Regional hospital stores move palletised medical goods day and night and cannot staff the night shift. Their joint purchasing body is tendering for a driverless reach truck that takes pallets from the floor or racking, carries them and puts them away unattended. Day staff must be able to call up jobs on a screen, scan labels and stop the truck by hand.

The truck works indoors on dry concrete with short ramps, uses existing doors and goods lifts, and charges itself at docks already installed. Forks and other wearing parts must be replaceable from open standards, because a tender may not tie the stores to one supplier.

The maker is a steel fabricator. It can spend €30,000 on moulds and dies for this truck, and assembles with two fitters and one hoist.

| Need | Target or limit |
|---|---|
| Rated load | 1,500 kg at 500 mm load centre; 1,300 kg at 600 mm |
| Lift | 3,000 mm, rated load within 40 s |
| Reach | 610 mm |
| Pallets | 800 and 1,000 × 1,200 mm, openings to EN 13698-1 and -2, up to 40 mm off line |
| Fork mounting | ISO 2328 class 2A |
| Length, width, lowered height | 2,700, 1,400, 2,400 mm |
| Mass without load | 2,400 kg |
| Travel | 6 km/h; starts laden on 5 %; stops laden within 1.5 m |
| Stability | rated load up and out on a 4 % forward slope |
| Endurance | 2 h at 15 pallets an hour, 100 m each way |
| Dock | 24 V; contacts on the truck's right, 440 and 560 mm above the floor |
| Screen centre | 1.2 to 1.6 m above the floor |
| Safety | ISO 3691-4 |
| Volume | 300 a year |
| Tender price | €75,000 at most |

## Design

**What the load does to the truck**

The rated load weighs 1,500 × 9.81 = 14.7 kN. Drawn in, its centre lies 130 mm ahead of the load axle; reached out, 740 mm. That second case decides stability, tyres and grip. A 1,300 kg load at 600 mm gives 1,300 × 0.84 = 1,092 kg·m about the axle, against 1,110 for the rated load, so the rated load governs stability. At the forks the longer load bends 4 % more.

Reaching 610 mm brings the fork face to y 1,910, just past the scanner guard at the left leg's tip (1,908). A pallet can then go down to the floor ahead of the legs. With a 1,000 mm pallet shifted to the left only 1.5 mm is left, less than weldments vary, so the guard must move back.

**Main choices**

| Question | Chosen | Alternative | Why it loses |
|---|---|---|---|
| How to reach | The whole mast rolls forward | Scissors on a fixed mast | The load's lever on the mast grows from 0.83 to 1.44 m, and the upper roller force from 20 to about 34 kN |
| Mast | Two stages | One stage | The carriage's upper rollers would need rails over 3.5 m high; the height limit is 2.4 m |
| Drive end | One steered drive wheel, two lightly sprung castors | Three wheels sharing the weight | Reached out, this end carries about 3.7 kN. A third of it grips with 0.6 kN; rolling takes 0.7 kN |
| Covers | Vacuum-formed | Injection-moulded | A mould for an 850 mm cover would use up the tooling money |

**Legs and reach carriage**

Each leg is a 40 × 180 bar welded to a channel rail. Four rollers of 109.5 mm run in the rails' 110 mm tracks. A 50/30 cylinder moves the carriage with a rated 10 kN. A 5 % slope asks for 1.1 kN from the 2,300 kg that moves, plus rolling and acceleration.

With the load out, each load tyre carries about 1,700 kg, and one 1,780 with the load shifted. With the load up on the 4 % forward slope that one carries about 1,890. A tyre 80 mm wide is rated 1,800, so the load tyres are 100 mm wide and rated 2,200. The scanner at the left leg's tip stands ahead of the wheel, but 18 mm inside its outer face, so the wheel hides part of the strip along the truck's left side. The scanner must move out, as the leg hides much of that strip from the rear one too.

**Mast and lift**

Two 40 mm plungers push the inner mast 1,500 mm, and two leaf chains double this at the forks. They need 2 × (1,500 + 250) × 9.81 + 190 × 9.81 = 36 kN. Over 2,513 mm² that is 144 bar; the relief valve opens at 170.

At full lift the inner mast's foot rollers and the outer mast's top rollers are only 308 mm apart. Each top roller takes 14.7 × 0.83 / 0.308 / 2 = 20 kN, so it is a full-complement roller rated 40 kN dynamic, running on a wear-steel bar. The other rollers run on the rails as rolled, which saves hardening long sections. But the foot rollers press on them with the same 20 kN, about 800 MPa in line contact; whether unhardened S355 bears this for the truck's life has to be worked out before release.

The chains hang from the upper tie, which has only an 18 mm web beside each lift cylinder. In a 25 mm plate this web would reach an estimated 285 MPa at worst, and S355 yields at 1.2 times that. The tie is therefore 40 mm thick: 285 × (25 / 40)² = 111 MPa, and yield is 3.1 times that.

**Tilt and side shift**

The load bends the tilt pivot with 14.7 × 0.64 = 9.4 kN·m; a 63 mm cylinder on a 315 mm lever gives 13.7 at 140 bar. For pallets off line, the fork plate slides ±50 mm on greased acetal pads. Friction is estimated at 7 kN, and the 40/20 cylinder pulls 13.2 kN.

**Drive, steering and brake**

The 1.5 kW motor stands still over the steering axis and drives through 22:1. At peak the tyre pulls 19 × 22 × 0.92 / 0.115 = 3.3 kN. Laden, a 5 % slope takes 3,800 × 9.81 × 0.05 = 1.9 kN, and setting the standing tyres rolling an estimated 1.3 more.

Turning the standing wheel takes at most about 14 kN × 0.5 × 30 mm = 210 N·m; the steering gives 250. The 25 N·m brake holds 25 × 22 / 0.115 = 4.8 kN at the tyre, which stops the laden truck in 1.1 m on the level.

Four pillars carry the drive plate clear of the counterweights, so the drive unit is built on a bench, brought in from the rear and lowered.

**Energy, hoses and cables**

A sealed 24 V, 270 Ah lithium battery holds 6.5 kWh and needs no watering. Its weighted tray adds ballast. It rolls out sideways for service.

Three hoses and three cables follow the reach through a two-link folding arm; two of each go on over pulleys to the fork carriage. The hose pulleys have an 83 mm bend radius because the hoses do not allow the chain pulleys' 60. The front scanners' leads lie under steel angles, where a pallet may land. Three scanners, the bumper edge and three stop buttons act through a two-channel safety controller.

**Materials and processes at 300 a year**

| Pieces | Material | Process | What it asks of the shape |
|---|---|---|---|
| Frame, mast, carriages | S355 | Laser, saw, drill, weld | Flat plates and straight sections; pivots bored after welding |
| Mast guide bars | Wear steel 450 HB | Laser, welded with preheat | Plain strips |
| Skirt, bumper, tower, brackets | S235 | Laser, bend or roll, saw | Constant thickness |
| Deck, side panels, screen back | DC01 | Laser, some bent | Open bends |
| Wheel centres, chain pulleys | C45 | Turned | Both seats in one chucking |
| Pins; steering gears | 42CrMo4 | Turned; hobbed | Circlip grooves; keyed pinion |
| Hose pulleys, slide pads, cleats | Acetal | Turned, sawn, cut | Plain profiles |
| Red covers, screen housing | ABS | Vacuum-formed | 3° draft; trimmed and drilled afterwards |
| Oil tank | HDPE | Rotationally moulded | Rounded corners |

Motors, gearbox, cylinders, valves, forks, tyres, castors, bearings and sensors are bought.

**Assembly and service**

1. Weld and paint the frame, carriages, mast and tower.
2. Fit wheels, counterweights, drive unit, hydraulics, electronics, tower and deck.
3. Roll in the reach carriage from the front and close the rails with end stops.
4. Build the mast with its fork carriage and forks, hoist it on, shim it and bolt it.
5. Fit bumper, scanners, battery and, last, the red covers and side panels.

The side panels lift off after one knob is undone. The two battery gates lift out by hand.

**Check against the brief**

| Target | Verdict |
|---|---|
| Rated loads | To be tested; a load tyre carries at most about 1,890 of its rated 2,200 kg |
| Lift 3,000 mm | Met: 2 × 1,500 |
| Lift within 40 s | To be tested; 21 s at full pump flow, slower laden |
| Reach | Met: 610 mm |
| Pallets | Forks and shift met: 40 mm forks at ±186 mm, shift ±50 mm. Setting down a 1,000 mm pallet shifted to the left is not safe until the left leg's scanner guard moves back |
| Fork mounting | Met: class 2A, 407 mm high. Chains and ball bearings are standard too; for tyres, track rollers and slide pads this isn't shown, and each needs open sizes and a second source |
| Size | Met: 2,427 × 1,266 × 2,140 mm. How the truck opens doors and calls goods lifts is still to be agreed with the buyer |
| Mass | To be weighed; the aim is 2,150 kg, the pieces as sized add up to about 2,320 |
| Speed | Met by gearing: 830°/s on a 115 mm radius is 6 km/h |
| Slope and stopping | To be tested: 3.3 kN for 3.2; 1.1 m on the level before the brake's response time. Missed down a 5 % ramp: 5.3 kJ / (4.8 − 1.9) kN = 1.8 m; see brakes below |
| Forward slope | Missed: the truck can slide away; see brakes below. Tipping is to be tested; centre of mass about 150 mm behind the axle and 2 m up, or 7 % |
| Endurance | To be tested; about 3 of 6.5 kWh, and 200 of the 240 s there are for each pallet |
| Dock | Voltage and heights met: 24 V, 440 and 560 mm. Depth is open: the contacts lie 157 mm further in than the right leg's scanner guard. The buyer must say whether the docks reach that far; if not, the contacts must stand further out |
| Screen | Met: 1,450 mm; a hand scanner and three stop buttons are fitted as well |
| ISO 3691-4 | Missed until the load wheels have brakes and the left leg's scanner sees along the truck's side; the rest is to be tested |
| Volume | Served by laser, saw and forming moulds; capacity to be tested. Two fitters with one hoist would have to finish more than one truck a working day, which needs a timed assembly plan |
| Price | Not costed; rolled rails, plate weldments, formed covers and bought cylinders serve it. Truck and moulds (€30,000 at most) have to be priced before the tender |

**Weak spots**

The model does not yet include the brakes called for below: its load wheels still have none.

- With the load out, the drive tyre carries only 3.3 kN and grips with about 1.7, less on dust. The truck may then only creep at 0.3 m/s. On the 4 % slope it grips with 0.7 against a pull of 1.5, and the truck can slide away. Before release the load wheels need brakes that hold it without tipping it and bring the ramp stop within 1.5 m. Their torque, room and wiring have still to be worked out. Holding takes at least 0.8 kN more at the floor, and the ramp stop 5.3 / 1.5 + 1.9 − 4.8 = 0.6 kN more, before the response time. With the load up and out on the 4 % slope, only another 3 % is left before the truck tips, so there they must brake gently.
- The stress in the chain tie's 18 mm web beside the lift cylinder is an estimate. The web gets strain gauges on the first truck, to check it and the welds next to it for fatigue and overload.
- The rolled skirt and bumper rim have their edges broken by hand.

design.py (build123d, millimetres) builds the pieces and their assembly, and ends with product, the parts list, where each made piece names the folder of its shop programs. Its other words: bodies: what moves as one, the first standing still; joins: how the copies of a body hold; joints: a tree, each at 0 in the pose drawn; stops: copies that meet at the end of a range; loops: pins that close a linkage; couples: gears, screws, belts and cables; rolls: how it runs on the floor; springs: their two ends; cables: drawn only; order: each copy with the way it comes from, and how far; show: about six seconds of the product at work; along: threaded on before the wire is fixed; carries: the load of its use; yearly: how many are made in a year; spec: the ratings, loads, sizes and flows of such a product; drives: what moves each axis; tools: tool points with their payload; unit: two parts of one bought reducer or screw. Part 1 of 7:

FILE: design.py
"""Driverless moving-mast reach truck, 1,500 kg at 500 mm, lift 3,000 mm, reach 610 mm.
x runs to the right, y toward the forks. Plates keep the truck's coordinates in their plane; mast pieces are drawn lowered."""

import functools
import itertools
import math

from build123d import *


# ---- Frame
HALF = 425  # half the body's width
SIDE_T = 15
INSIDE = HALF - SIDE_T
SEAM_Y = 132  # cover and skirt end here, the sides begin
BODY_FRONT = 850
SKIRT_T, SKIRT_Y, SKIRT_Z0, SKIRT_Z1 = 10, 9, 90, 286
SKIRT_FLAT, SKIRT_BOW, SKIRT_BOW_R, CORNER_R = 196, 10, 290, 90  # half the flat middle, bow angle and radius, corner radius
FRAME_Z0, FRAME_TOP, TOP_T = 70, 1100, 10
BULKHEAD_Y, BULKHEAD_T = 440, 25
BAY_Y = BULKHEAD_Y + BULKHEAD_T
FLOOR_Z, FLOOR_T, WALL_T = 280, 12, 8  # battery floor and front wall
VENT_W, VENT_H, VENT_PITCH, VENT_COUNT, VENT_ZS = 10, 130, 30, 20, (385, 995)  # 250 cm2 in and out, to cool battery and electronics
BATTERY_X, BATTERY_Y0, BATTERY_Y1, BATTERY_H = 370, 510, 770, 460
FLOOR_TOP, BATTERY_Y, DOOR_MARGIN, DOOR_TOP = FLOOR_Z + FLOOR_T, (BATTERY_Y0 + BATTERY_Y1) / 2, 22, 950
BED_XS, BED_ROLLER_D, BED_SPINDLE_D, BED_FLATS, BED_RISE = [130 * k - 325 for k in range(6)], 30, 15, 10, 40  # the battery's roller bed
BATTERY_Z = FLOOR_TOP + BED_RISE + BED_ROLLER_D / 2
BATTERY_PLAY = 3  # to each guide and retainer
BED_HALF = (BATTERY_Y1 - BATTERY_Y0) / 2 + BATTERY_PLAY
SHELF_X, SHELF_Z, SHELF_T = 170, 165, 25  # castor shelves
WEIGHT_T, WEIGHT_COUNT = 50, 3  # counterweight plates a side
WEIGHT_BOLT = (300, 290)
PILLARS, PILLAR_D, PILLAR_H, PILLAR_SPIGOT, PILLAR_HOLE = [(215, 95), (215, 385)], 45, 155, 35, 50  # they carry the drive plate clear of the counterweights
LEG_T, LEG_Y0, LEG_Y1, LEG_Z0, LEG_Z1 = 40, 180, 1540, 90, 270
RAIL_H, RAIL_W, RAIL_T, RAIL_Z, RAIL_END = 150, 55, 20, 155, 1845  # reach rails
AXLE_PLATE_T, AXLE_Y, LOAD_WHEEL_D, LOAD_WHEEL_W = 15, 1670, 210, 100
AXLE_X = HALF + AXLE_PLATE_T
RAIL_TOP = RAIL_Z + RAIL_H / 2
DUCT_S, DUCT_T, DUCT_Y0, DUCT_Y1 = 20, 4, 900, 1800  # an angle on each rail keeps pallets off the scanners' leads
DUCT_LEAD_X, DUCT_LEAD_Z, LEG_LEAD_Y, LEG_LEAD_HOLE = HALF - 8, RAIL_TOP + 8, 1510, 16
END_T, RETAINER_T, BATTERY_GUIDE_T, BATTERY_GUIDE_H, HUB_CAP_T = 12, 10, 10, 75, 2
END_SCREWS = [(385, RAIL_Z - 65), (385, RAIL_Z + 65), (415, RAIL_Z)]
BUFFER_D, BUFFER_H = 30, 30
RAIL_BUFFER_X, WALL_BUFFERS = 387, [(-290, 600), (290, 600)]
STRAP_X, STRAP_T, SKIRT_SCREW_ZS, COVER_SCREW_Z = 140, 8, (112, 272), 365
RETAINER_X, RETAINER_RISE, RETAINER_H = BATTERY_X + BATTERY_PLAY, 25, 110
CLAMP_AT, CLAMP_STUD = (0, 45), 20  # the knob in each retainer that takes up the battery's play

# ---- Drive and steering
STEER_Y, DRIVE_WHEEL_D, DRIVE_WHEEL_W, TYRE_SEAT = 210, 230, 80, 170
DRIVE_Z = DRIVE_WHEEL_D / 2
PLATE_Z = SHELF_Z + SHELF_T + PILLAR_H
PLATE_T = 40
PLATE_TOP = PLATE_Z + PLATE_T
MODULE, RING_TEETH, PINION_TEETH, BACKLASH, RING_W = 2.5, 110, 20, 0.25, 25
SLEW_BORE, SLEW_RACE, SLEW_OD, SLEW_H, SLEW_INNER_PCD, SLEW_OUTER_PCD = 100, 188, 260, 30, 128, 236
SLEW_RECESS = 2  # centres the bearing in the drive plate; its outer ring stands so much above the inner
SLEW_Z = PLATE_Z - SLEW_H
RING_Z = SLEW_Z - RING_W
PINION_OFFSET, PINION_ANGLE = MODULE * (RING_TEETH + PINION_TEETH) / 2, 135
PINION_X, PINION_Y = PINION_OFFSET * math.cos(math.radians(PINION_ANGLE)), STEER_Y + PINION_OFFSET * math.sin(math.radians(PINION_ANGLE))
LAY_X, HELICAL_RATIO, BEVEL_RATIO, HELICAL_Z, HELICAL_W = 75, 4, 5.5, 245, 19
WHEEL_PCD, WHEEL_PILOT, WHEEL_WEB = 80, 50, 14
TRACTION_D, TRACTION_L, TRACTION_PCD, TRACTION_SPIGOT = 170, 290, 200, 160  # its lamination stack is 200 long
BRAKE_D, BRAKE_L, BRAKE_PCD = 150, 55, 132
ENCODER_D, ENCODER_H, ENCODER_SCREWS = 58, 25, [(-36, 0), (36, 0)]
GEARMOTOR_PITCH, GEARMOTOR_SPIGOT = 74, 60
STEER_BOX_ANGLE, STEER_BOX_R, STEER_BOX_TOP, STEER_GLAND_XS = -45, 58, 220, (-16, 0, 16)  # the steering motor's terminal box
HOME_R, HOME_ANGLE, HOME_GAP, HOME_L, FLAG_T, FLAG_SCREW_RS = 152, 290, 2, 110, 4, (110, 124)
HOME_SWITCH = (HOME_R * math.cos(math.radians(HOME_ANGLE)), STEER_Y + HOME_R * math.sin(math.radians(HOME_ANGLE)))
CASTOR_X, CASTOR_Y, CASTOR_D, CASTOR_TRAIL, CASTOR_PITCH = 290, 185, 125, 35, (80, 130)
# The castors only steady the truck: each presses with 200 N, 120 to 280 N over its travel, and takes more only on its stop.
# The drive wheel carries the rest: 3.3 kN with the rated load reached out, 14 kN empty
CASTOR_TRAVEL, CASTOR_POST_X, CASTOR_SLEEVE_Z, CASTOR_SPRING_Z, CASTOR_SPRING_L = 10, 48, 40, 75, 62
CASTOR_TOP = SHELF_Z

# ---- Hydraulics and electrics
PUMP_X, PUMP_Y, PUMP_Z, PUMP_D, PUMP_L, PUMP_PCD = 310, 255, 530, 150, 280, 184
PUMP_MOUNTS = [(PUMP_X + dx, PUMP_Y + dy) for dx in (-60, 60) for dy in (-130, 130)]
MOUNT_H, BRACKET_T, BRACKET_R = 20, 6, 8
TANK_X, TANK_Y, TANK_W, TANK_L, TANK_H, TANK_WALL, TANK_R = -312, 250, 170, 220, 280, 6, 18
TANK_PORT_D, TANK_PORTS = 30, {"filler": (-45, -55), "filter": (45, 45), "suction": (45, -55)}
TANK_STRAP_YS, TANK_STRAP_W, TANK_STRAP_T, TANK_STRAP_R, TANK_GROOVE = (TANK_Y - 140, TANK_Y + 140), 30, 2, 16, 4
TANK_PAD_T, TANK_RISE = 8, 5.5  # the strap squeezes the foam pad by 30%
TANK_STRAP_Z = TANK_RISE + TANK_H - TANK_GROOVE
VALVE_X0, VALVE_L, VALVE_Z, VALVE_S = -71, 236, 480, 60
VALVE_PORT_XS = {"reach A": 35, "reach B": 60, "aux A": 85, "aux B": 110, "lift": 135}
SOLENOID_XS = [38 * k - 48 for k in range(6)]  # reach out and in, auxiliary A and B, lower, lift
VALVE_SCREW_XS, PRESSURE_X = (VALVE_X0 + 10, VALVE_X0 + VALVE_L - 10), 123
PANEL_X, PANEL_Z0, PANEL_Z1, PANEL_T = 385, 860, 1075, 10
PANEL_SCREWS = [(x, z) for x in (-150, 150) for z in (PANEL_Z0 + 15, PANEL_Z1 - 15)]
# Units on the controller plate and in the tray: centre, length, width, height, sockets, power studs
PANEL_UNITS = {"Traction controller": ((-287, 978), 190, 140, 60, 4, 5), "Pump controller": ((287, 978), 190, 140, 60, 10, 5), "Steering controller": ((-120, 978), 130, 110, 55, 7, 5),
               "Twin contactor": ((22, 1030), 146, 70, 75, 2, 4), "Charge contactor": ((143, 1022), 90, 54, 60, 1, 2), "Fuse box": ((68, 925), 220, 76, 45, 0, 12)}
TRAY_X, TRAY_Y0, TRAY_Y1, TRAY_Z, TRAY_T = 210, 495, 795, 1000, 5
TRAY_SCREWS = [(x, y) for x in (-232, 232) for y in (520, 770)]
TRAY_UNITS = {"Vehicle computer": ((-97, 728), 200, 130, 60, 11, 0), "Safety controller": ((102, 748), 190, 90, 78, 21, 0), "Converter": ((-130, 570), 130, 70, 42, 4, 0),
              "Inertial unit": ((157, 600), 80, 40, 42, 2, 0)}
SOCKET_D, SOCKET_RISE, SOCKET_PITCH, POWER_STUD_D, POWER_STUD_H, POWER_STUD_PITCH = 16, 18, 22, 18, 12, 30
BOARD_AT, BOARD_L, BOARD_W, BOARD_T, BOARD_PITCH, BOARD_RISE = (40, 555), 140, 80, 1.6, (130, 70), 10
BOARD_HOLES = [(0, 0)] + [(sx * BOARD_PITCH[0] / 2, sy * BOARD_PITCH[1] / 2) for sx in (-1, 1) for sy in (-1, 1)]
BOARD_POSTS = [(BOARD_AT[0] + x, BOARD_AT[1] + y) for x, y in BOARD_HOLES]
TERMINALS = {"supply": (-45, -33), "lamps": (45, -33), "switching": (15, -33),
             **{name: (17 * k - 51, 33) for k, name in enumerate(("computer", "safety", "screen", "lidar", "drives", "carriage", "sensors"))}}
PLUG_X, PLUG_W, PLUG_H, PLUG_L, PLUG_ENGAGED, PLUG_POLES = -320, 70, 33, 108, 32, 35  # SB 350 connector, on the battery's lid at the left door
PLUG_SCREWS = [(0, 50), (0, 85)]
BMS_SOCKETS, BMS_SOCKET_H = [(-255, -30), (-255, 10)], 14  # keyed M12 sockets beside it: CAN and pilot contacts
GAP_Y, SLOT_Z = 487, 810  # cables run up behind the battery, and pass the bulkhead at this height
LOOP_Z = 236  # hoses pass the bulkhead at this height
HOSE_D, LIFT_HOSE_D, MAST_CABLE_D, CLEAT_T, CLEAT_SCREW_Y = 14, 16, 8, 12, 28
HOSE_BEND, LIFT_HOSE_BEND = 83, 93  # least radii of the middle line: EN 857 2SC hose DN6 and DN8 allows 75 and 85 inside the bend
CLEAT_DEPTH, CLEAT_CAP_DEPTH, CLEAT_EAR, CLEAT_SQUEEZE = CLEAT_SCREW_Y + 9, 15, 13, 0.4

# ---- Covers
COVER_Z0, COVER_TOP, COVER_WALL, COVER_BOW_R, COVER_EDGE_R = 290, 1164, 4, 1700, 34
COVER_LEAN, COVER_LEAN_Z, COVER_LEAN_R, COVER_CORNER_R, COVER_DRAFT = 14, 880, 3000, 106, 3
SHIELD_Z, SHIELD_LOW, SHIELD_HIGH, SHIELD_R, SHIELD_SLOPE, SHIELD_DEPTH = 474, 196, 248, 42, 18, 15
BAND_MARGIN, BAND_SLOPE, BAND_DEPTH = 40, 16, 4.5  # the shallow band round the shield runs down to the lower edge
DIMPLE_D, DIMPLE_FLOOR = 15, SKIRT_Y + SKIRT_T - COVER_WALL
COVER_POSTS, COVER_POST_H, CUSHION_T = [(-310, 107), (310, 107)], 55, 4
SHOULDER_X, SHOULDER_FALL_Y, SHOULDER_NOSE_Z, SHOULDER_DRAFT = 254, 680, 1128, 3
SHOULDER_POST_X, SHOULDER_POST_YS, STOP_X, STOP_Y = 320, (170, 520), 340, 250
DECK_Z, DECK_T = 1150, 2
DECK_POSTS = [(x, y) for x in (-200, 200) for y in (330, 822)]
SIDE_PANEL_T = 2
PANEL_STUDS, PANEL_STUD_NECK, PANEL_STUD_HEAD, PANEL_LIFT = [(165, 335), (818, 335), (165, 690), (818, 690), (818, 1075)], 8, 13, 14
KNOB_AT, HANDLE_Y, HANDLE_Z0, HANDLE_Z1, HANDLE_OUT, HANDLE_D, HANDLE_R = (340, 1045), 770, 920, 1050, 42, 12, 18
BUMPER_X, BUMPER_Y0, BUMPER_Y1, BUMPER_R, BUMPER_T, BUMPER_Z0 = 473, -30, 705, 85, 6, 45
EDGE_DEPTH, RIM_T = 27, 4
BUMPER_BOLT_YS = (230, 450, 670)
GUARD_W, GUARD_L, GUARD_H, GUARD_T, GUARD_LIP = 85, 80, 105, 5, 42
GUARD_FEET, SCANNER_SCREWS = [(-25, 10), (25, 10)], [(x, y) for x in (-22, 22) for y in (-16, 16)]
REAR_GUARD, LEG_GUARD = (-430, 27, SKIRT_Z0), (620, 1470, 125)
TIP_GUARD, TIP_SHELF_Y0, TIP_SHELF_BOLTS = (-525, 1848, LEG_GUARD[2]), 1782, [(y, z) for y in (1796, 1816) for z in (165, 200)]  # at the left leg's tip
LEG_SHELF_Y0, LEG_SHELF_BOLTS = 1400, [(y, z) for y in (1430, 1480) for z in (180, 240)]
CHARGE_X0, CHARGE_X1, CHARGE_Y0, CHARGE_Y1, CHARGE_TOP, CHARGE_T, CHARGE_FOOT_T = 430, 500, 850, 1030, 670, 3, 8
CHARGE_BOLT_YS, CONTACT_ZS, INSULATOR_T, CONTACT_T = (828, 1052), (440, 560), 15, 8
CABLE_LUG_T, CABLE_LUG_OFFSET, CABLE_LUG_L, CABLE_LUG_ROOM = 3, 16, 24, 48
CHARGE_Y = (CHARGE_Y0 + CHARGE_Y1) / 2
INSULATOR_SCREWS = [(CHARGE_Y + dy, z) for dy in (-60, 60) for z in (385, 615)]
CONTACT_SCREW_YS = (CHARGE_Y - 50, CHARGE_Y + 50)

# ---- Tower
TOWER_Y0, TOWER_DEPTH, FOOT_W, FOOT_TOP, COLUMN_W, COLUMN_T = 135, 100, 200, 1260, 150, 4
TOWER_Y = TOWER_Y0 + TOWER_DEPTH / 2
TOWER_BOLTS = [(x, y) for x in (-120, 120) for y in (120, 270)]
HEAD_X, HEAD_Y0, HEAD_Y1, HEAD_R, HEAD_Z, HEAD_H, HEAD_T, HEAD_WALL = 195, 50, 400, 110, 1957, 120, 6, 2
LID_POSTS = [(x, y) for x in (-150, 150) for y in (130, 365)]
LIDAR_Y, LIDAR_D, LIDAR_H, LIDAR_RISE, LIDAR_PCD = 305, 102, 78, 80, 124
ARM_S, ARM_T, ARM_END, ARM_Y, ARM_Z, ARM_SCREW_X = 70, 3, 310, 195, 2010, 268
LAMP_BRACKET_PLAY = 0.2  # a side in the arm, of which the two coats of paint take 0.16
REAR_LAMP_Z, REAR_CORD_X = 2066, -45
SCREEN_TILT, SCREEN_Y, SCREEN_Z = 8, 105, 1410
SCREEN_LOW, SCREEN_HIGH, SCREEN_H, SCREEN_R, SCREEN_DEPTH, SCREEN_WALL, SCREEN_DRAFT = 352, 330, 346, 30, 62, 3, 3
WINDOW_W, WINDOW_H, WINDOW_UP, CONTROL_DOWN = 240, 184, 32, 130
BUTTON_XS, KEY_X, PANEL_HOLE = (-113, 56, 113), -56, 22.5
VESA = [(x, y) for x in (-50, 50) for y in (-90, 10)]  # VESA 100
DISPLAY_SCREWS = [(x, WINDOW_UP + y) for x in (-115, 115) for y in (-75, 75)]
HOUSING_SCREW_XS, HOUSING_SCREW_Z = (-110, 110), 14
AERIAL_X, AERIAL_DOWN, AERIAL_OUT, AERIAL_L, GLAND_DOWN = 150, 48, 215, 168, 108
CABLE_HOLE, LEAD_HOLE, GROMMET_HOLE, SMALL_GROMMET_HOLE, GROMMET_WALL = 25, 8.5, 20, 11, 2
HOLSTER_Z, HOLSTER_X, HOLSTER_T, HOLSTER_SCREWS = 1660, -145, 5, [(TOWER_Y - 22, 1625), (TOWER_Y + 22, 1625)]
BUZZER_Z, BUZZER_PITCH = 1652, 62
COLUMN_STOP_Z, STATION_SCREWS = 1400, (-43, 43)
SCREEN = Location((0, SCREEN_Y, SCREEN_Z), (90 - SCREEN_TILT, 0, 0))  # the screen's frame: y up its face, z out of it

# ---- Reach carriage
REACH, PLAY = 610, 0.5
CHEEK_X, CHEEK_T, BASE_Z, BASE_T, BASE_Y0, BASE_Y1 = 345, 20, 75, 25, 620, 1180
BASE_TOP = BASE_Z + BASE_T
REACH_ROLLERS = [(670, RAIL_Z + PLAY / 2), (1150, RAIL_Z - PLAY / 2)]  # each lies on the flange that carries it
BACK_Y, BACK_T, BACK_Z0, BACK_Z1 = BODY_FRONT + BUFFER_H, 15, 540, 840
RAM_Z, RAM_REAR_Y, RAM_FRONT_Y = 150, 405, 1155
PIN_D, EYE_D, EYE_W, LUG_X, LUG_T = 25, 44, 80, 41, 20
REACH_BORE, RAM_PORT_D, RAM_PORT_OUT, PORT_CHAMBER = (36, 76 + REACH), 19, 38, 8  # the bore's ends, from the rear pin
REACH_PORT_YS = (REACH_BORE[0] - PORT_CHAMBER / 2, REACH_BORE[1] + PORT_CHAMBER / 2)  # in cap and gland, where the piston never comes
SHIMS = {25: (35, 2), 30: (42, 2.5)}  # DIN 988, outside and thickness; each pack is picked from none to twice this, to suit the weldment as painted
STUB_D, STUB_SPIGOT, STUB_COLLAR, ROLLER_W, STUB_END = 35, 30, 5, 25, 3.5
# A greased bronze pad in each roller's stub takes side thrust, 1.7 MPa with the rated load shifted at full lift; a screw behind it sets the side play
THRUST_M, THRUST_L, THRUST_OUT, THRUST_PAD_D, THRUST_PAD_T, THRUST_STEM = 16, 20, 6, 45, 4.5, 12
REACH_SENSOR = (-200, 100)
# A folding arm carries hoses and cables from the frame to the reach carriage
FOLD_X, FOLD_Y, FOLD_SPAN, FOLD_Z, FOLD_L, FOLD_W, FOLD_T = 105, 560, 180, 194, 425, 44, 8
FOLD_BRACKET_T, FOLD_POST_D, FOLD_PIVOT_D, FOLD_PIVOT_L, FOLD_WASHER_T = 12, 30, 10, 10, 1  # each pivot has 1 of end play, for the plate's tolerance and its paint
FOLD_ANGLE = math.degrees(math.asin(FOLD_SPAN / 2 / FOLD_L))
FOLD_STEP = FOLD_WASHER_T + FOLD_T
HOSE_RING_D, HOSE_RING_RISE, HOSE_RING_X = 48, 32, 100
KNEE_X, KNEE_ANGLE, FOLD_BEND, ELBOW_BEND = 146, 37, 100, 112  # the hoses leave each arm at a knee, and round the elbow in a wide loop
EAR_RING = Pos(KNEE_X, 0) * Rot(0, 0, KNEE_ANGLE) * Pos(65, 0)

# ---- Mast
STROKE, RAISED = 1500, 100  # the cylinders' stroke, and how far they stand out
MAST_X, MAST_Y0, PROFILE_H, PROFILE_W, PROFILE_T = 340, 1020, 120, 50, 15
MAST_Y = MAST_Y0 + PROFILE_H / 2
OUTER_TOP, INNER_X, INNER_Z0, INNER_TOP = 2010, 285, 105, 2113
GUIDE_T, GUIDE_W, GUIDE_PLAY, GUIDE_Z0 = 12, 38, 1, 215  # the top roller bears on the rear bar
FRONT_GUIDE_T = 8  # the front bar is thinner, to stay clear of the outer rail's flange as the laden mast bends
MAST_SHIM_T = CHEEK_X - MAST_X  # picked from 3 to 6 to suit the weldments
TOP_ROLLER_Z, FOOT_ROLLER_Z, TOP_PIN_D, TOP_PIN_PCD, TOP_PIN_SEAT = 1960, 152, 30, 70, 50
TOP_ROLLER_D, TOP_ROLLER_W, CRESCENT = 62, 29, (27, 1.5)  # the crescent ring's groove and thickness
ROLLER_REST_Z = TOP_ROLLER_Z - TOP_ROLLER_D / 2 - PLAY - 4  # the top roller waits on an M8 set screw until its pin lifts it off
MAST_BOLT_ZS, MAST_BOLT_PITCH = (360, 760), (50, 60)
TIE_Y0, TIE_T, TIE_ZS, CROSS_TIE_T, FOOT_TIE_T, GUSSET_T = 900, 20, (820, 1697), 25, 15, 12
CHAIN_TIE_Y0, CHAIN_TIE_T, TIE_SLOT_XS, TIE_SLOT_W = 820, 40, (86, 160), 28  # hose nuts and plugs pass the slots
RELIEF_X, RELIEF_Y, RELIEF_R = MAST_X - PROFILE_W, MAST_Y0 - 4, 3  # the ties stand back from the inner rails
FOOT_BOLTS = [(-200, 970), (200, 970)]
JACK_X, JACK_D, PLUNGER_D, JACK_TOP = 297, 55, 40, 1998
JACK_Y = 970  # leaves the chain tie a wide web between cylinder and rail, which carries most of the chain's pull
CROSSHEAD_W, CROSSHEAD_H, CROSSHEAD_T, CROSSHEAD_END_T = 100, 100, 8, 3
CROSSHEAD_Z = INNER_TOP - CROSSHEAD_H
CAP_SCREW_X, CROSSHEAD_BUSH = 245, (14, 30)
PULLEY_Y, PULLEY_Z, PULLEY_R, CHAIN_X, HOSE_XS, PULLEY_CHEEK_X = 985, 1920, 60, 180, (129, 149), 96
INNER_TIE_Z0, ANCHOR_Z, ANCHOR_T = 205, 300, 25
HEIGHT_SENSOR, HEIGHT_LEAD_X = (-40, 935), -100

# What each cleat grips, x: diameter
MAST_HOSES = {x: HOSE_D for x in HOSE_XS}
MAST_CABLES = {HEIGHT_LEAD_X: 5, **{-x: MAST_CABLE_D for x in HOSE_XS}}
VALVE_HOSES = {VALVE_PORT_XS["aux A"]: HOSE_D, VALVE_PORT_XS["aux B"]: HOSE_D, VALVE_PORT_XS["lift"]: LIFT_HOSE_D}
RISER_Y, FALL_Y, DROP_X, DROP_Y = PULLEY_Y - PULLEY_R, PULLEY_Y + PULLEY_R, 370, GAP_Y - 2
HOSE_FALL_Y = PULLEY_Y + HOSE_BEND  # the hose pulleys are larger than the chains'
TOP_CLEAT_Y = PULLEY_Y - HOSE_BEND - 12  # leaves room for a spanner at the chains' anchors

# ---- Fork carriage
CARRIAGE_X, CARRIAGE_T, CARRIAGE_TOP = 205, 25, INNER_TOP - STROKE
OVERRUN_DOWN, OVERRUN_UP = 10, 15  # the cylinders end the stroke so far short of the carriage's safety stops
CARRIAGE_ROLLERS = [(MAST_Y - PLAY / 2, 175), (MAST_Y + PLAY / 2, 555)]
PIVOT_Y, PIVOT_Z, PIVOT_D, TILT_DOWN, TILT_UP = 1160, 560, 30, 2, 4
TILT_RAM_Z, TILT_RAM_REAR_Y, TILT_RAM_FRONT_Y = 245, 1075, 1186
TILT_ARM_BACK, TILT_ARM_NOTCH_Z, TILT_ARM_NOTCH_R, CARRIAGE_TIE_Y, CARRIAGE_TIE_H = 1072, 400, 30, 1096, 100
TILT_ARM_NECK_Y, TILT_ARM_NECK_Z = 1128, 500  # tilted down, the arm clears the carriage tie and its welds
TRUNNION_X, TRUNNION_DEPTH, TRUNNION_R, TRUNNION_HOLE = 60, 20, 28, 8.5
TILT_X, TILT_Y, TILT_T, TILT_Z0, TILT_Z1, PAD_T = 255, 1205, 25, 135, 450, 5
PAD_SCREW_XS = (-90, 90)
GREASE_W, GREASE_DEPTH, GREASE_DOWN, GREASE_BACK, HOOK_NIPPLE_X, PLATE_NIPPLE_X = 3, 1, 17, 9, 90, 40  # the pads' grease grooves and their nipples
SHIFT, SHIFT_RAM_Y, SHIFT_RAM_Z, SHIFT_PIN_X = 50, 1179, 355, 88
SHIFT_BARREL, SHIFT_BORE, SHIFT_PORT_XS, SHIFT_PORT_Y = (-165, 0), (-153, -28), (-156, -25), SHIFT_RAM_Y - 28
SHIFT_FEET = [(x, SHIFT_RAM_Z + dz) for x in (-150, -15) for dz in (-34, 34)]
SHIFT_BLOCK_W, SHIFT_BLOCK_T, SHIFT_SCREW_XS, SHIFT_SINK_D, SHIFT_SINK = 70, 25, (-24, 24), 20, 13
SHIFT_DOWEL_D, SHIFT_DOWEL_L, SHIFT_DOWEL_SEATS = 16, 40, (18, 23)  # its blind holes in the fork plate and in the block
SHIFT_PIN_D, CLEVIS_GAP, CLEVIS_H = 16, 29, 53
SHIFT_WIRE_Z, SHIFT_WIRE_HOLE = 299, 3  # the sensor's wire runs level under the cylinder
FORK_PLATE_X, FORK_PLATE_Y, FORK_PLATE_T, FORK_PLATE_Z0 = 310, TILT_Y + TILT_T + PAD_T, 25, 96
FORK_PLATE_H, LIP_T, LIP_H = 407, 16, 16  # ISO 2328 class 2A
FORK_PLATE_Z1, FORK_Y = FORK_PLATE_Z0 + FORK_PLATE_H, FORK_PLATE_Y + FORK_PLATE_T
HOOK_W, HOOK_H, HOOK_T, HOOK_L, HOOK_BEVEL = 56, 50, 20, 420, 9
LOWER_HOOK_W, LOWER_HOOK_H, LOWER_HOOK_T, LOWER_HOOK_X = 50, 45, 14, 180
FORK_T, FORK_W, FORK_L, FORK_Z, FORK_X, FORK_TOP = 40, 100, 1070, 20, 186, 545  # the forks stand in the middle of a EUR pallet's openings, EN 13698-1
TIP_SENSOR_L, TIP_SENSOR_SINK = 30, 6
NOTCH_XS, NOTCH_W, NOTCH_H = (-250, -FORK_X, -110, 110, FORK_X, 250), 16.3, 13
LOAD_CENTRE = 500
REST_X, REST_Y, REST_Z0, REST_TOP, REST_R, REST_D = 440, 1245, 610, 1108, 70, 14
REST_BAR_D, REST_BAR_PITCH, REST_BARS, REST_MID_Z, POST_BOLT_ZS = 12, 124, 6, 845, (350, 450)
POST_T, REST_RAIL_T, PAD_H, PAD_SINK, PAD_CHAMFER = 10, 6, 35, 12.2, 3
CAMERA_SCREW_XS, DIVERTER_X0, DIVERTER_X1, DIVERTER_SCREWS = (-30, 30), -6, 112, [(75, 1045), (75, 1078)]
DIVERTER_PORT_XS, DIVERTER_COIL_L = [100 - 30 * k for k in range(4)], 55
LEDGE_X, LEDGE_Y, LEDGE_H = 162, HOSE_FALL_Y - 20, 20  # hoses and cables land so low that the pulleys clear valve and box at full lift
JUNCTION_SCREWS = [(-70, 1045), (-70, 1078)]
INCLINOMETER_AT, SHIFT_SENSOR_AT = (120, 195), (-120, 285)

# ---- Holes by which plates are screwed down for milling
TOOLING_D, DRIVE_PLATE_TOOLING = 6.6, [(x, y) for x in (-185, 185) for y in (140, 300)]
ROLLER_PLATE_TOOLING, TILT_ARM_TOOLING = [(1085, 480), (1140, 500), (1130, 595)], [(1152, 505), (1168, 330)]
FORK_PLATE_TOOLING = [(x, z) for x in (-280, 0, 280) for z in (150, 410)]
BASE_TOOLING = [(x, y) for x in (-250, 250) for y in (680, 860)]
CHEEK_TOOLING, CHAIN_TIE_TOOLING = [(y, RAIL_Z) for y in (780, 1040)], [(x, 870) for x in (-270, 270)]

TIGHT, BUSH_TIGHT, TYRE_TIGHT, SLIP = 0.03, 0.06, 0.3, 0.04  # interference of bearings, bushes and tyres; play under a bearing's standing ring
# Large plates that lie open to the hand are chamfered round their outline and wide openings, and small ones are tumbled; sawn ends, slots and other cut edges are deburred by hand before paint
EDGE_BREAK, HAND_OPENING = 0.3, 60
ADD, CUT = Mode.ADD, Mode.SUBTRACT
ON_BASE = (Align.CENTER, Align.CENTER, Align.MIN)
X, Y, Z = Vector(1, 0, 0), Vector(0, 1, 0), Vector(0, 0, 1)
PITCH = {3: 0.5, 4: 0.7, 5: 0.8, 6: 1, 8: 1.25, 10: 1.5, 12: 1.75, 16: 2, 20: 2.5}
CLEAR = {3: 3.4, 4: 4.5, 5: 5.5, 6: 6.6, 8: 9, 10: 11, 12: 13.5, 16: 17.5}
TAP_DRILL = {3: 2.5, 4: 3.3, 5: 4.2, 6: 5, 8: 6.8, 10: 8.5, 12: 10.2, 16: 14}
CLINCH = {4: (5.4, 7.9, 2), 5: (6.4, 8.7, 2), 6: (8.7, 11, 4)}  # self-clinching nuts: hole, body, height
CIRCLIP = {16: (15.2, 1), 25: (23.9, 1.2), 30: (28.6, 1.5), 35: (33, 1.5), 45: (42.5, 1.75)}  # DIN 471: groove, thickness
CIRCLIP_FORM = {16: (3.7, 2.2, 1.7, 3), 25: (4.4, 3, 2, 4.2), 30: (5, 3.5, 2, 4.2), 35: (5.6, 3.9, 2.5, 5), 45: (6.7, 4.7, 2.5, 5.6)}  # lug, width, plier hole, gap


# ================================================================ Features
def point(axis, along, spot):
    """The point at `along` on the axis "x", "y" or "z"; spot gives its other two coordinates."""
    p = list(spot)
    p.insert("xyz".index(axis), along)
    return Vector(*p)


def block(x0, x1, y0, y1, z0, z1, mode=ADD):
    with Locations(((x0 + x1) / 2, (y0 + y1) / 2, (z0 + z1) / 2)):
        Box(abs(x1 - x0), abs(y1 - y0), abs(z1 - z0), mode=mode)


def boss(axis, d, start, end, *spots, mode=ADD):
    turn = {"x": (0, 90, 0), "y": (90, 0, 0), "z": (0, 0, 0)}[axis]
    with Locations(*[point(axis, (start + end) / 2, spot) for spot in spots or [(0, 0)]]):
        Cylinder(d / 2, abs(end - start), rotation=turn, mode=mode)


def bore(axis, d, start, end, *spots):
    boss(axis, d, start, end, *spots, mode=CUT)


def tapped_at(m, depth, *mouths):
    """Blind threads, each running into the work along -z of its location, drilled three pitches deeper."""
    core, floor = TAP_DRILL[m] / 2, depth + 3 * PITCH[m]
    with BuildSketch(Plane.XZ) as section:
        Polygon((0, 0), (m / 2, 0), (m / 2, -depth), (core, -depth), (core, -floor), (0, -floor - 0.6 * core), align=None)
    hole = Solid.revolve(section.sketch.face(), 360, Axis.Z)
    add([mouth * hole for mouth in mouths], mode=CUT)


def tapped(axis, m, mouth, end, *spots):
    out = point(axis, 1 if mouth > end else -1, (0, 0))
    tapped_at(m, abs(end - mouth), *[on(point(axis, mouth, spot), out) for spot in spots or [(0, 0)]])


def on(at, out, x=None):
    """The place of a part that sits at a point with its z axis along `out`."""
    return Location(Plane(origin=at, z_dir=out, x_dir=x or (Y if abs(Vector(out).X) > 0.9 else X)))


def circle_of(pcd, count, first=0, centre=(0, 0)):
    return [(centre[0] + pcd / 2 * math.cos(a), centre[1] + pcd / 2 * math.sin(a)) for a in (math.radians(first + 360 * k / count) for k in range(count))]


def grid(pitch_x, pitch_y, centre=(0, 0)):
    return [(centre[0] + sx * pitch_x / 2, centre[1] + sy * pitch_y / 2) for sx in (-1, 1) for sy in (-1, 1)]


def both_sides(spots):
    return [(side * x, other) for side in (1, -1) for x, other in spots]


def shape(*corners):
    """A closed outline through corners (u, v), or (u, v, radius) where it is rounded."""
    with BuildSketch() as sketch:
        Polygon(*[c[:2] for c in corners], align=None)
        for radius in {c[2] for c in corners if len(c) > 2}:
            spots = [Vector(c[:2]) for c in corners if c[2:] == (radius,)]
            fillet([v for v in sketch.vertices() if any((Vector(v) - p).length < 1e-4 for p in spots)], radius)
    face = sketch.sketch.face()
    return face if face.normal_at().Z > 0 else -face


def pane(u0, u1, v0, v1, radius=0):
    return shape(*[(u, v, radius) if radius else (u, v) for u, v in ((u0, v0), (u1, v0), (u1, v1), (u0, v1))])


def symmetric(*right):
    """The outline whose right half runs up through these corners."""
    return shape(*right, *[(-c[0], *c[1:]) for c in reversed(right)])


def slab(axis, outline, start, end, mode=ADD):
    """Extrudes an outline along an axis; it is drawn in the other two coordinates."""
    plane = {"x": Plane.YZ.offset(start), "y": Plane.XZ.offset(-start), "z": Plane.XY.offset(start)}[axis]
    return extrude(plane * outline, amount=abs(end - start), dir=point(axis, math.copysign(1, end - start), (0, 0)), mode=mode)


def wide_openings(face):
    return [wire for wire in face.inner_wires() if sorted(wire.bounding_box().size)[1] > HAND_OPENING]


def break_edges(plate, axis, size):
    """Chamfers the outline and the wide openings on both faces across the axis; a size of 0 leaves the blank as it is cut."""
    if size:
        levels = plate.faces().filter_by(axis).group_by(axis)
        chamfer([edge for face in levels[0] + levels[-1] for wire in (face.outer_wire(), *wide_openings(face)) for edge in wire.edges()], size)


def folded(t, *line):
    """The section of bent sheet about its middle line; a corner is (u, v) with an inside radius of t, or (u, v, inside radius)."""
    spots, sides = [Vector(p[:2]) for p in line], []
    ways = [(b - a).normalized() for a, b in zip(spots, spots[1:])]
    for off in (t / 2, -t / 2):
        here, edges = spots[0] + Z.cross(ways[0]) * off, []
        for corner, given, a, b in zip(spots[1:], line[1:], ways, ways[1:]):
            back = ((given[2] if len(given) > 2 else t) + t / 2) * math.tan(math.radians(a.get_angle(b)) / 2)
            start, end = corner - a * back + Z.cross(a) * off, corner + b * back + Z.cross(b) * off
            edges += [Edge.make_line(here, start), Edge.make_tangent_arc(start, a, end)]
            here = end
        sides.append(edges + [Edge.make_line(here, spots[-1] + Z.cross(ways[-1]) * off)])
    ends = [Edge.make_line(sides[0][0] @ 0, sides[1][0] @ 0), Edge.make_line(sides[0][-1] @ 1, sides[1][-1] @ 1)]
    return Face(Wire(sides[0] + sides[1] + ends))


def turned(*profile, mode=ADD):
    """Revolves a profile of (radius, z) about z."""
    return revolve(Plane.XZ * shape(*profile), Axis.Z, mode=mode)


def channel(back, flange, low, high, t):
    """A channel's section: its back lies at u = back, its flanges end at u = flange."""
    web = back + math.copysign(t, flange - back)
    return shape((back, low), (flange, low), (flange, low + t), (web, low + t), (web, high - t), (flange, high - t), (flange, high), (back, high))


def box_tube(u0, u1, v0, v1, t):
    return (pane(u0, u1, v0, v1, 2 * t) - pane(u0 + t, u1 - t, v0 + t, v1 - t, t)).face()


def gear_outline(teeth):
    """Involute teeth of 20 degrees, with a tooth on +x."""
    pitch = MODULE * teeth / 2
    base, tip, root = pitch * math.cos(math.radians(20)), pitch + MODULE, pitch - 1.25 * MODULE
    involute = lambda r: math.tan(a := math.acos(min(base / r, 1))) - a
    half = lambda r: (math.pi * MODULE - BACKLASH) / 4 / pitch + involute(pitch) - involute(r)
    polar = lambda r, a: Vector(r * math.cos(a), r * math.sin(a))
    start, step, edges = max(base, root), 2 * math.pi / teeth, []
    for a in (k * step for k in range(teeth)):
        for side in (-1, 1):
            edges.append(Edge.make_three_point_arc(*[polar(r, a + side * half(r)) for r in (start, pitch, tip)]))
            if start > root:
                edges.append(Edge.make_line(polar(root, a + side * half(start)), polar(start, a + side * half(start))))
        edges.append(Edge.make_three_point_arc(polar(tip, a - half(tip)), polar(tip, a), polar(tip, a + half(tip))))
        edges.append(Edge.make_three_point_arc(polar(root, a + half(start)), polar(root, a + step / 2), polar(root, a + step - half(start))))
    return Face(Wire(edges))


def thrust_hole(tip, rear):
    """Along z through a roller's stub: plain at the tip for the pad's stem, and tapped from behind for its screw."""
    bore("z", TAP_DRILL[THRUST_M], rear, tip)
    bore("z", THRUST_M, rear, tip - THRUST_STEM + 4)


def cleat_screws(runs, y=0, way=1):
    return [(x, y + way * CLEAT_SCREW_Y) for x in (min(runs), max(runs))]


def cleat_cap_screws(runs):
    return [(x, CLEAT_T / 2) for x in (min(runs) - CLEAT_EAR, max(runs) + CLEAT_EAR)]


def groove(d, z, ring=None):
    """A groove in a shaft along z, to DIN 471 unless another ring is given; its lower flank lies at z."""
    root, t = ring or CIRCLIP[d]
    turned((root / 2, z), (d / 2 + 1, z), (d / 2 + 1, z + t + 0.1), (root / 2, z + t + 0.1), mode=CUT)


# ================================================================ Frame: one weldment, painted after welding
def make_side_plate(edge=EDGE_BREAK):
    rear, front = BATTERY_Y0 - DOOR_MARGIN, BATTERY_Y1 + DOOR_MARGIN
    with BuildPart() as plate:
        slab("x", shape((SEAM_Y, SKIRT_Z0), (BAY_Y, SKIRT_Z0), (BAY_Y, RAIL_TOP), (BODY_FRONT, RAIL_TOP), (BODY_FRONT, FRAME_TOP), (SEAM_Y, FRAME_TOP)), 0, SIDE_T)
        slab("x", shape((rear, FLOOR_TOP), (front, FLOOR_TOP), (front, DOOR_TOP, 20), (rear, DOOR_TOP, 20)), 0, SIDE_T, CUT)  # battery door
        bore("x", 6, 0, SIDE_T, *PANEL_STUDS)
        bore("x", 8, 0, SIDE_T, KNOB_AT)
        break_edges(plate, Axis.X, edge)
    return plate.part


def make_bulkhead(edge=EDGE_BREAK):
    with BuildPart() as plate:
        slab("y", pane(-INSIDE, INSIDE, FRAME_Z0, FRAME_TOP - TOP_T), 0, BULKHEAD_T)
        slab("y", pane(-LUG_X, LUG_X, RAM_Z - 35, LOOP_Z, 5), 0, BULKHEAD_T, CUT)  # reach cylinder, its rear port and both its hoses
        slab("y", pane(-60, 165, LOOP_Z - 16, LOOP_Z + 35, 15), 0, BULKHEAD_T, CUT)  # hoses
        slab("y", pane(-365, 365, SLOT_Z - 35, SLOT_Z + 40, 30), 0, BULKHEAD_T, CUT)  # cables
        bore("y", 8, 0, BULKHEAD_T, *PANEL_SCREWS, *[(x, VALVE_Z + VALVE_S / 2) for x in VALVE_SCREW_XS])
        tapped("y", 5, BULKHEAD_T, BULKHEAD_T - 12, *wire_sensor_screws(REACH_SENSOR))
        tapped("y", 6, BULKHEAD_T, BULKHEAD_T - 14, *cleat_screws(VALVE_HOSES, LOOP_Z, -1))
        break_edges(plate, Axis.Y, edge)
    return plate.part


def make_front_wall(edge=EDGE_BREAK):
    with BuildPart() as plate:
        slab("y", pane(-INSIDE, INSIDE, FLOOR_Z, FRAME_TOP - TOP_T), 0, WALL_T)
        bore("y", 8, 0, WALL_T, *WALL_BUFFERS)
        slab("y", pane(372, 400, 690, 770, 13), 0, WALL_T, CUT)  # charging leads
        with BuildSketch(Plane.XZ):
            with Locations(*[(0, z) for z in VENT_ZS]), GridLocations(VENT_PITCH, 0, VENT_COUNT, 1):
                SlotOverall(VENT_H, VENT_W, rotation=90)
        extrude(amount=-WALL_T, mode=CUT)
        break_edges(plate, Axis.Y, edge)
    return plate.part


def make_battery_floor():
    with BuildPart() as plate:
        slab("z", pane(-INSIDE, INSIDE, BAY_Y, BODY_FRONT - WALL_T), 0, FLOOR_T)
        bore("z", 6, 0, FLOOR_T, *[(DROP_X + x, y) for x, y in cleat_screws(MAST_CABLES, DROP_Y)])
        bore("z", 24, 0, FLOOR_T, (FOLD_X, FOLD_Y))  # the hose arm's screw and its key go through
        for u0, u1 in ((-215, -165), (205, 285), (315, 360)):  # cables
            slab("z", pane(u0, u1, GAP_Y - 11, GAP_Y + 9, 9), 0, FLOOR_T, CUT)
    return plate.part


def make_battery_guide():
    """The rollers' spindles and the two retainers drop into its slots."""
    r, top = BED_FLATS / 2 + 0.25, BATTERY_GUIDE_H
    with BuildPart() as guide:
        slab("y", symmetric((INSIDE - 3, 0), (INSIDE - 3, top, 5)), 0, BATTERY_GUIDE_T)
        for x in BED_XS:
            block(x - r, x + r, 0, BATTERY_GUIDE_T, BED_RISE - BED_FLATS / 2, top, CUT)
        for side in (1, -1):
            block(side * (RETAINER_X - 1), side * (RETAINER_X + RETAINER_T), 0, BATTERY_GUIDE_T, RETAINER_RISE, top, CUT)
    return guide.part


def make_battery_retainer():
    """A gate that is lifted out by hand once the change trolley stands at the door."""
    half, notch = BED_HALF + BATTERY_GUIDE_T + 7, BED_HALF - 1
    with BuildPart() as gate:
        slab("x", symmetric((notch, -15, 5), (notch, 0), (half, 0), (half, RETAINER_H, 10)), 0, RETAINER_T)
        slab("x", pane(-55, 55, RETAINER_H - 48, RETAINER_H - 18, 14), 0, RETAINER_T, CUT)
        bore("x", 8, 0, RETAINER_T, CLAMP_AT)
    return gate.part


def make_bed_spindle():
    with BuildPart() as spindle:
        Box(BED_FLATS, BED_FLATS, 2 * (BED_HALF + BATTERY_GUIDE_T))
        boss("z", BED_SPINDLE_D, 3 - BED_HALF, BED_HALF - 3)
        for side in (1, -1):
            boss("z", 20, side * (BED_HALF - 3), side * (BED_HALF - 0.5))
    return spindle.part


def make_bed_roller():
    bore_r, r, end = BED_SPINDLE_D / 2 + 0.05, BED_ROLLER_D / 2, BED_HALF - 3.1
    with BuildPart() as roller:
        turned((bore_r, -end), (r, -end, 2), (r, end, 2), (bore_r, end))
    return roller.part


def make_top_plate():
    with BuildPart() as plate:
        slab("z", symmetric((340, 75, 20), (INSIDE, SEAM_Y), (INSIDE, BODY_FRONT)), 0, TOP_T)
        slab("z", pane(-TRAY_X - TRAY_T - 1, TRAY_X + TRAY_T + 1, TRAY_Y0 - 5, TRAY_Y1 + 5, 3), 0, TOP_T, CUT)
        bore("z", 50, 0, TOP_T, (-STOP_X, STOP_Y), (STOP_X, STOP_Y))
        bore("z", 10, 0, TOP_T, *TOWER_BOLTS)
        bore("z", 6, 0, TOP_T, *COVER_POSTS, *DECK_POSTS, *TRAY_SCREWS, *both_sides([(SHOULDER_POST_X, y) for y in SHOULDER_POST_YS]))
    return plate.part


def skirt_line(inset):
    """The skirt's plan, so far inside its outer face, with the inside radius of each bend."""
    bow = math.radians(SKIRT_BOW)
    knee = (SKIRT_FLAT - inset * math.tan(bow / 2), SKIRT_Y + inset)
    right = [(*knee, SKIRT_BOW_R), (HALF - inset, knee[1] + (HALF - inset - knee[0]) * math.tan(bow), CORNER_R - SKIRT_T), (HALF - inset, SEAM_Y)]
    return [(-p[0], *p[1:]) for p in reversed(right)] + right


def make_skirt(edge=EDGE_BREAK):
    with BuildPart() as skirt:
        slab("z", folded(SKIRT_T, *skirt_line(SKIRT_T / 2)), SKIRT_Z0, SKIRT_Z1)
        bore("y", CLEAR[8], SKIRT_Y, SKIRT_Y + SKIRT_T, *both_sides([(STRAP_X, z) for z in SKIRT_SCREW_ZS]))
        break_edges(skirt, Axis.Z, edge)
    return skirt.part


def make_cover_strap():
    with BuildPart() as strap:
        slab("y", pane(-15, 15, SKIRT_SCREW_ZS[0] - 15, COVER_SCREW_Z + 15, 5), 0, STRAP_T)
        bore("y", 8, 0, STRAP_T, *[(0, z) for z in SKIRT_SCREW_ZS])
        bore("y", 6, 0, STRAP_T, (0, COVER_SCREW_Z))
    return strap.part


def make_castor_shelf():
    with BuildPart() as plate:
        slab("z", shape((SHELF_X, 45, 10), (355, 65, 20), (INSIDE, SEAM_Y), (INSIDE, BULKHEAD_Y), (SHELF_X, BULKHEAD_Y)), 0, SHELF_T)
        bore("z", PILLAR_SPIGOT + 0.5, 0, SHELF_T, *PILLARS)
        bore("z", 12, 0, SHELF_T, WEIGHT_BOLT)
        bore("z", 10, 0, SHELF_T, *grid(*CASTOR_PITCH, (CASTOR_X, CASTOR_Y)))
    return plate.part


def make_drive_pillar():
    """Welded under the shelf while a jig holds the four tops in one plane; the tops stay bare of paint."""
    r, spigot, foot = PILLAR_D / 2, PILLAR_SPIGOT / 2, -SHELF_T - 10
    with BuildPart() as pillar:
        turned((0, foot), (spigot - 1, foot), (spigot, foot + 1), (spigot, 0), (r, 0), (r, PILLAR_H - 1), (r - 1, PILLAR_H), (0, PILLAR_H))
        tapped("z", 16, PILLAR_H, PILLAR_H - 34)
    return pillar.part


def make_counterweight():
    with BuildPart() as plate:
        slab("z", shape((SHELF_X - 5, 45, 10), (350, 55, 30), (INSIDE - 8, 125, 30), (INSIDE - 8, BULKHEAD_Y - 10, 15), (SHELF_X - 5, BULKHEAD_Y - 10, 10)), 0, WEIGHT_T)
        bore("z", PILLAR_HOLE, 0, WEIGHT_T, *PILLARS)
        bore("z", CLEAR[12], 0, WEIGHT_T, WEIGHT_BOLT)
    return plate.part


def make_left_leg_bar():
    with BuildPart() as bar:
        block(-LEG_T / 2, LEG_T / 2, LEG_Y0, LEG_Y1, LEG_Z0, LEG_Z1)
        tapped("z", 8, LEG_Z0, LEG_Z0 + 18, *[(0, y) for y in BUMPER_BOLT_YS])
    return bar.part


def make_right_leg_bar():
    with BuildPart() as bar:
        add(make_left_leg_bar())
        tapped("z", 8, LEG_Z1, LEG_Z1 - 16, *[(0, y) for y in CHARGE_BOLT_YS])
        tapped("x", 8, LEG_T / 2, LEG_T / 2 - 18, *LEG_SHELF_BOLTS)
        bore("x", LEG_LEAD_HOLE, -LEG_T / 2, LEG_T / 2, (LEG_LEAD_Y, DUCT_LEAD_Z))
    return bar.part

def make_reach_rail():
    with BuildPart() as rail:
        slab("y", channel(0, -RAIL_W, -RAIL_H / 2, RAIL_H / 2, RAIL_T), BAY_Y, RAIL_END)
        tapped("y", 10, RAIL_END, RAIL_END - 22, *[(x - HALF, z - RAIL_Z) for x, z in END_SCREWS])
    return rail.part


def make_lead_duct():
    """Stands on the rail and leans on the leg bar, so a pallet lands on it and not on the lead."""
    s, t, half = DUCT_S, DUCT_T, (DUCT_Y1 - DUCT_Y0) / 2
    with BuildPart() as duct:
        slab("y", shape((0, 0), (s, 0), (s, t), (t, t), (t, s), (0, s)), -half, half)
    return duct.part


def make_rail_end():
    with BuildPart() as plate:
        slab("y", pane(-RAIL_W, AXLE_PLATE_T, -RAIL_H / 2 - 3, RAIL_H / 2 + 3, 5), 0, END_T)
        bore("y", CLEAR[10], 0, END_T, *[(x - HALF, z - RAIL_Z) for x, z in END_SCREWS])
        bore("y", 8, 0, END_T, (RAIL_BUFFER_X - HALF, 0))
    return plate.part


def make_axle_plate():
    with BuildPart() as plate:
        slab("x", shape((LEG_Y1, LEG_Z0), (AXLE_Y - 60, FRAME_Z0 - 5, 40), (AXLE_Y + 60, FRAME_Z0 - 5, 40), (RAIL_END - 15, LEG_Z0, 10), (RAIL_END - 15, 220, 10), (LEG_Y1, 220)), 0, AXLE_PLATE_T)
        bore("x", 50.4, 0, AXLE_PLATE_T, (AXLE_Y, LOAD_WHEEL_D / 2))
        bore("x", 8, 0, AXLE_PLATE_T, *TIP_SHELF_BOLTS)
    return plate.part


WHEEL_BEARING = (45, 85, 19)  # 6209
WHEEL_SEATS = (13, 74)  # where the two bearings begin, from the axle plate
WHEEL_GAP = (WHEEL_SEATS[0] + WHEEL_BEARING[2], WHEEL_SEATS[1])


def make_load_axle():
    d, end = WHEEL_BEARING[0], WHEEL_SEATS[1] + WHEEL_BEARING[2]
    r = (d - SLIP) / 2
    with BuildPart() as axle:
        turned((0, 1 - AXLE_PLATE_T), (24, 1 - AXLE_PLATE_T), (25, 2 - AXLE_PLATE_T), (25, 0), (27.5, 0), (27.5, WHEEL_SEATS[0]), (r, WHEEL_SEATS[0]), (r, end + 5), (r - 1, end + 6), (0, end + 6))
        groove(d, end)
    return axle.part


HUB_CAP_PCD = 120


def make_load_wheel_centre():
    r, seat, z0, z1 = (TYRE_SEAT + TYRE_TIGHT) / 2, (WHEEL_BEARING[1] - TIGHT) / 2, 3, 3 + LOAD_WHEEL_W
    with BuildPart() as centre:
        turned((39, z0), (r - 1, z0), (r, z0 + 1), (r, z1 - 4), (r - 1, z1 - 3), (seat + 1, z1 - 3), (seat, z1 - 4), (seat, WHEEL_SEATS[0]), (38, WHEEL_SEATS[0]), (38, z0 + 1))
        tapped("z", 5, z1 - 3, z1 - 15, *circle_of(HUB_CAP_PCD, 3))
    return centre.part


def hub_ring(z0, z1):
    r = WHEEL_BEARING[1] / 2 - 0.1
    with BuildPart() as ring:
        turned((38, z0), (r - 0.5, z0), (r, z0 + 0.5), (r, z1 - 0.5), (r - 0.5, z1), (38, z1))
    return ring.part


def make_hub_spacer():
    """Holds the bearings' outer rings apart."""
    return hub_ring(*WHEEL_GAP)


def make_cap_ring():
    """The hub cap presses it on the outer bearing."""
    return hub_ring(WHEEL_SEATS[1] + WHEEL_BEARING[2], LOAD_WHEEL_W)


def make_hub_cap():
    with BuildPart() as cap:
        boss("z", 140, 0, HUB_CAP_T)
        bore("z", CLEAR[5], 0, HUB_CAP_T, *circle_of(HUB_CAP_PCD, 3))
    return cap.part


def make_ram_lug():
    """Carries a cylinder's pin at the origin and is welded on along its foot."""
    foot = BULKHEAD_Y - RAM_REAR_Y
    with BuildPart() as lug:
        slab("x", shape((foot, -45), (foot, 45), (-25, 25, 18), (-25, -25, 18)), 0, LUG_T)
        bore("x", PIN_D, 0, LUG_T)
        bore("y", 8, -25, 0, (LUG_T / 2, 0))  # set screw
    return lug.part


PIN_SPAN, PIN_PLAY = 2 * (LUG_X + LUG_T + SHIMS[PIN_D][1]) + 0.6, 0.03  # between a pin's circlips; what it is under its bore, a side


def make_pin(d=PIN_D, span=PIN_SPAN):
    r, end, t = d / 2 - PIN_PLAY, span / 2 + 5, CIRCLIP[d][1] + 0.1
    with BuildPart() as pin:
        turned((0, -end), (r - 1, -end), (r, 1 - end), (r, end - 1), (r - 1, end), (0, end))
        groove(d, span / 2)
        groove(d, -span / 2 - t)
    return pin.part


# ================================================================ Drive and steering
def make_drive_plate():
    with BuildPart() as plate:
        slab("z", symmetric((345, 50, 30), (INSIDE - 8, 125, 30), (INSIDE - 8, BULKHEAD_Y - 10, 15)), 0, PLATE_T)
        slab("z", pane(-50, 160, BULKHEAD_Y - 82, BULKHEAD_Y + 20, 15), 0, PLATE_T, CUT)  # hoses
        bore("z", TRACTION_SPIGOT, 0, PLATE_T, (0, STEER_Y))
        bore("z", SLEW_OD, 0, SLEW_RECESS, (0, STEER_Y))
        bore("z", GEARMOTOR_SPIGOT, 0, PLATE_T, (PINION_X, PINION_Y))
        bore("z", CLEAR[16], 0, PLATE_T, *both_sides(PILLARS))
        bore("z", 24, 0, PLATE_T, *both_sides([WEIGHT_BOLT]))
        bore("z", CLEAR[10], 0, PLATE_T, *circle_of(SLEW_OUTER_PCD, 8, 22.5, (0, STEER_Y)))
        bore("z", 12.5, 0, PLATE_T, HOME_SWITCH)
        bore("z", TOOLING_D, 0, PLATE_T, *DRIVE_PLATE_TOOLING)
        tapped("z", 10, PLATE_T, PLATE_T - 22, *circle_of(TRACTION_PCD, 4, 0, (0, STEER_Y)))
        tapped("z", 8, PLATE_T, PLATE_T - 22, *gearmotor_screws((PINION_X, PINION_Y)), *PUMP_MOUNTS, *[(TANK_X, y) for y in TANK_STRAP_YS])
    return plate.part


def gearmotor_screws(centre=(0, 0)):
    return circle_of(GEARMOTOR_PITCH * math.sqrt(2), 4, 0, centre)


FLAG_SCREWS = [circle_of(2 * r, 1, HOME_ANGLE)[0] for r in FLAG_SCREW_RS]


def make_ring_gear():
    with BuildPart() as ring:
        slab("z", gear_outline(RING_TEETH), 0, RING_W)
        bore("z", SLEW_BORE, 0, RING_W)
        bore("z", CLEAR[10], 0, RING_W, *circle_of(SLEW_INNER_PCD, 8, 22.5))
        tapped("z", 5, 0, 10, *FLAG_SCREWS)
    return ring.part


def make_steering_flag():
    """Lies under the home switch when the wheel points straight ahead."""
    with BuildPart() as flag:
        slab("z", Rot(0, 0, HOME_ANGLE) * pane(FLAG_SCREW_RS[0] - 8, HOME_R + 7, -12, 12, 4), -FLAG_T, 0)
        bore("z", CLEAR[5], -FLAG_T, 0, *FLAG_SCREWS)
    return flag.part


def make_home_switch():
    with BuildPart() as switch:
        turned((0, 0), (5.5, 0), (6, 0.5), (6, HOME_L - 0.5), (5.5, HOME_L), (0, HOME_L))
    return switch.part


PINION_W, PINION_BORE, KEY_W, KEY_TOP = 28, 20, 6, 12.8  # DIN 6885 keyway


def make_steering_pinion():
    with BuildPart() as pinion:
        slab("z", gear_outline(PINION_TEETH), 0, PINION_W)
        bore("z", PINION_BORE, 0, PINION_W)
        block(0, KEY_TOP, -KEY_W / 2, KEY_W / 2, 0, PINION_W, CUT)
    return pinion.part


def make_drive_wheel_centre():
    r, w = (TYRE_SEAT + TYRE_TIGHT) / 2, DRIVE_WHEEL_W / 2
    with BuildPart() as centre:
        turned((WHEEL_PILOT / 2, -WHEEL_WEB), (66, -WHEEL_WEB), (70, -w), (r - 1, -w), (r, 1 - w), (r, w - 1), (r - 1, w), (70, w), (66, 0), (WHEEL_PILOT / 2 + 1, 0), (WHEEL_PILOT / 2, -1))
        bore("z", CLEAR[12], -WHEEL_WEB, 0, *circle_of(WHEEL_PCD, 5))
    return centre.part


def make_tyre(d, w):
    """The band's bore is TYRE_SEAT as sold; it is drawn nearly as the centre stretches it"""
    band = (TYRE_SEAT + TYRE_TIGHT - 0.09) / 2
    with BuildPart() as tyre:
        turned((band, -w / 2), (d / 2, -w / 2, 6), (d / 2, w / 2, 6), (band, w / 2))
    return tyre.part


def make_slewing_inner_ring():
    with BuildPart() as ring:
        turned((SLEW_BORE / 2, 0), (SLEW_RACE / 2, 0), (SLEW_RACE / 2, 10), (SLEW_RACE / 2 + 6, 16), (SLEW_RACE / 2, 22), (SLEW_RACE / 2, SLEW_H), (SLEW_BORE / 2, SLEW_H))
        bore("z", CLEAR[10], 0, SLEW_H, *circle_of(SLEW_INNER_PCD, 8, 22.5))
        bore("z", 18, SLEW_H - 11, SLEW_H, *circle_of(SLEW_INNER_PCD, 8, 22.5))
    return ring.part


def make_slewing_outer_ring():
    race, rim, low, high = SLEW_RACE / 2 + 0.1, SLEW_OD / 2 - 0.05, SLEW_RECESS, SLEW_H + SLEW_RECESS
    with BuildPart() as ring:
        turned((race, low), (rim, low), (rim, high - 0.5), (rim - 0.5, high), (race, high), (race, 22), (race + 6, 16), (race, 10))
        bore("z", 10, low, high, *circle_of(SLEW_OUTER_PCD, 8, 22.5))
    return ring.part


# The gearbox is drawn about the steering axis, from the floor up.
HUB_BEARING, HUB_SEATS, CROWN_X, CROWN_D, BEVEL_D = (40, 68, 19), (29, 112), 88, 132, 24  # 32008
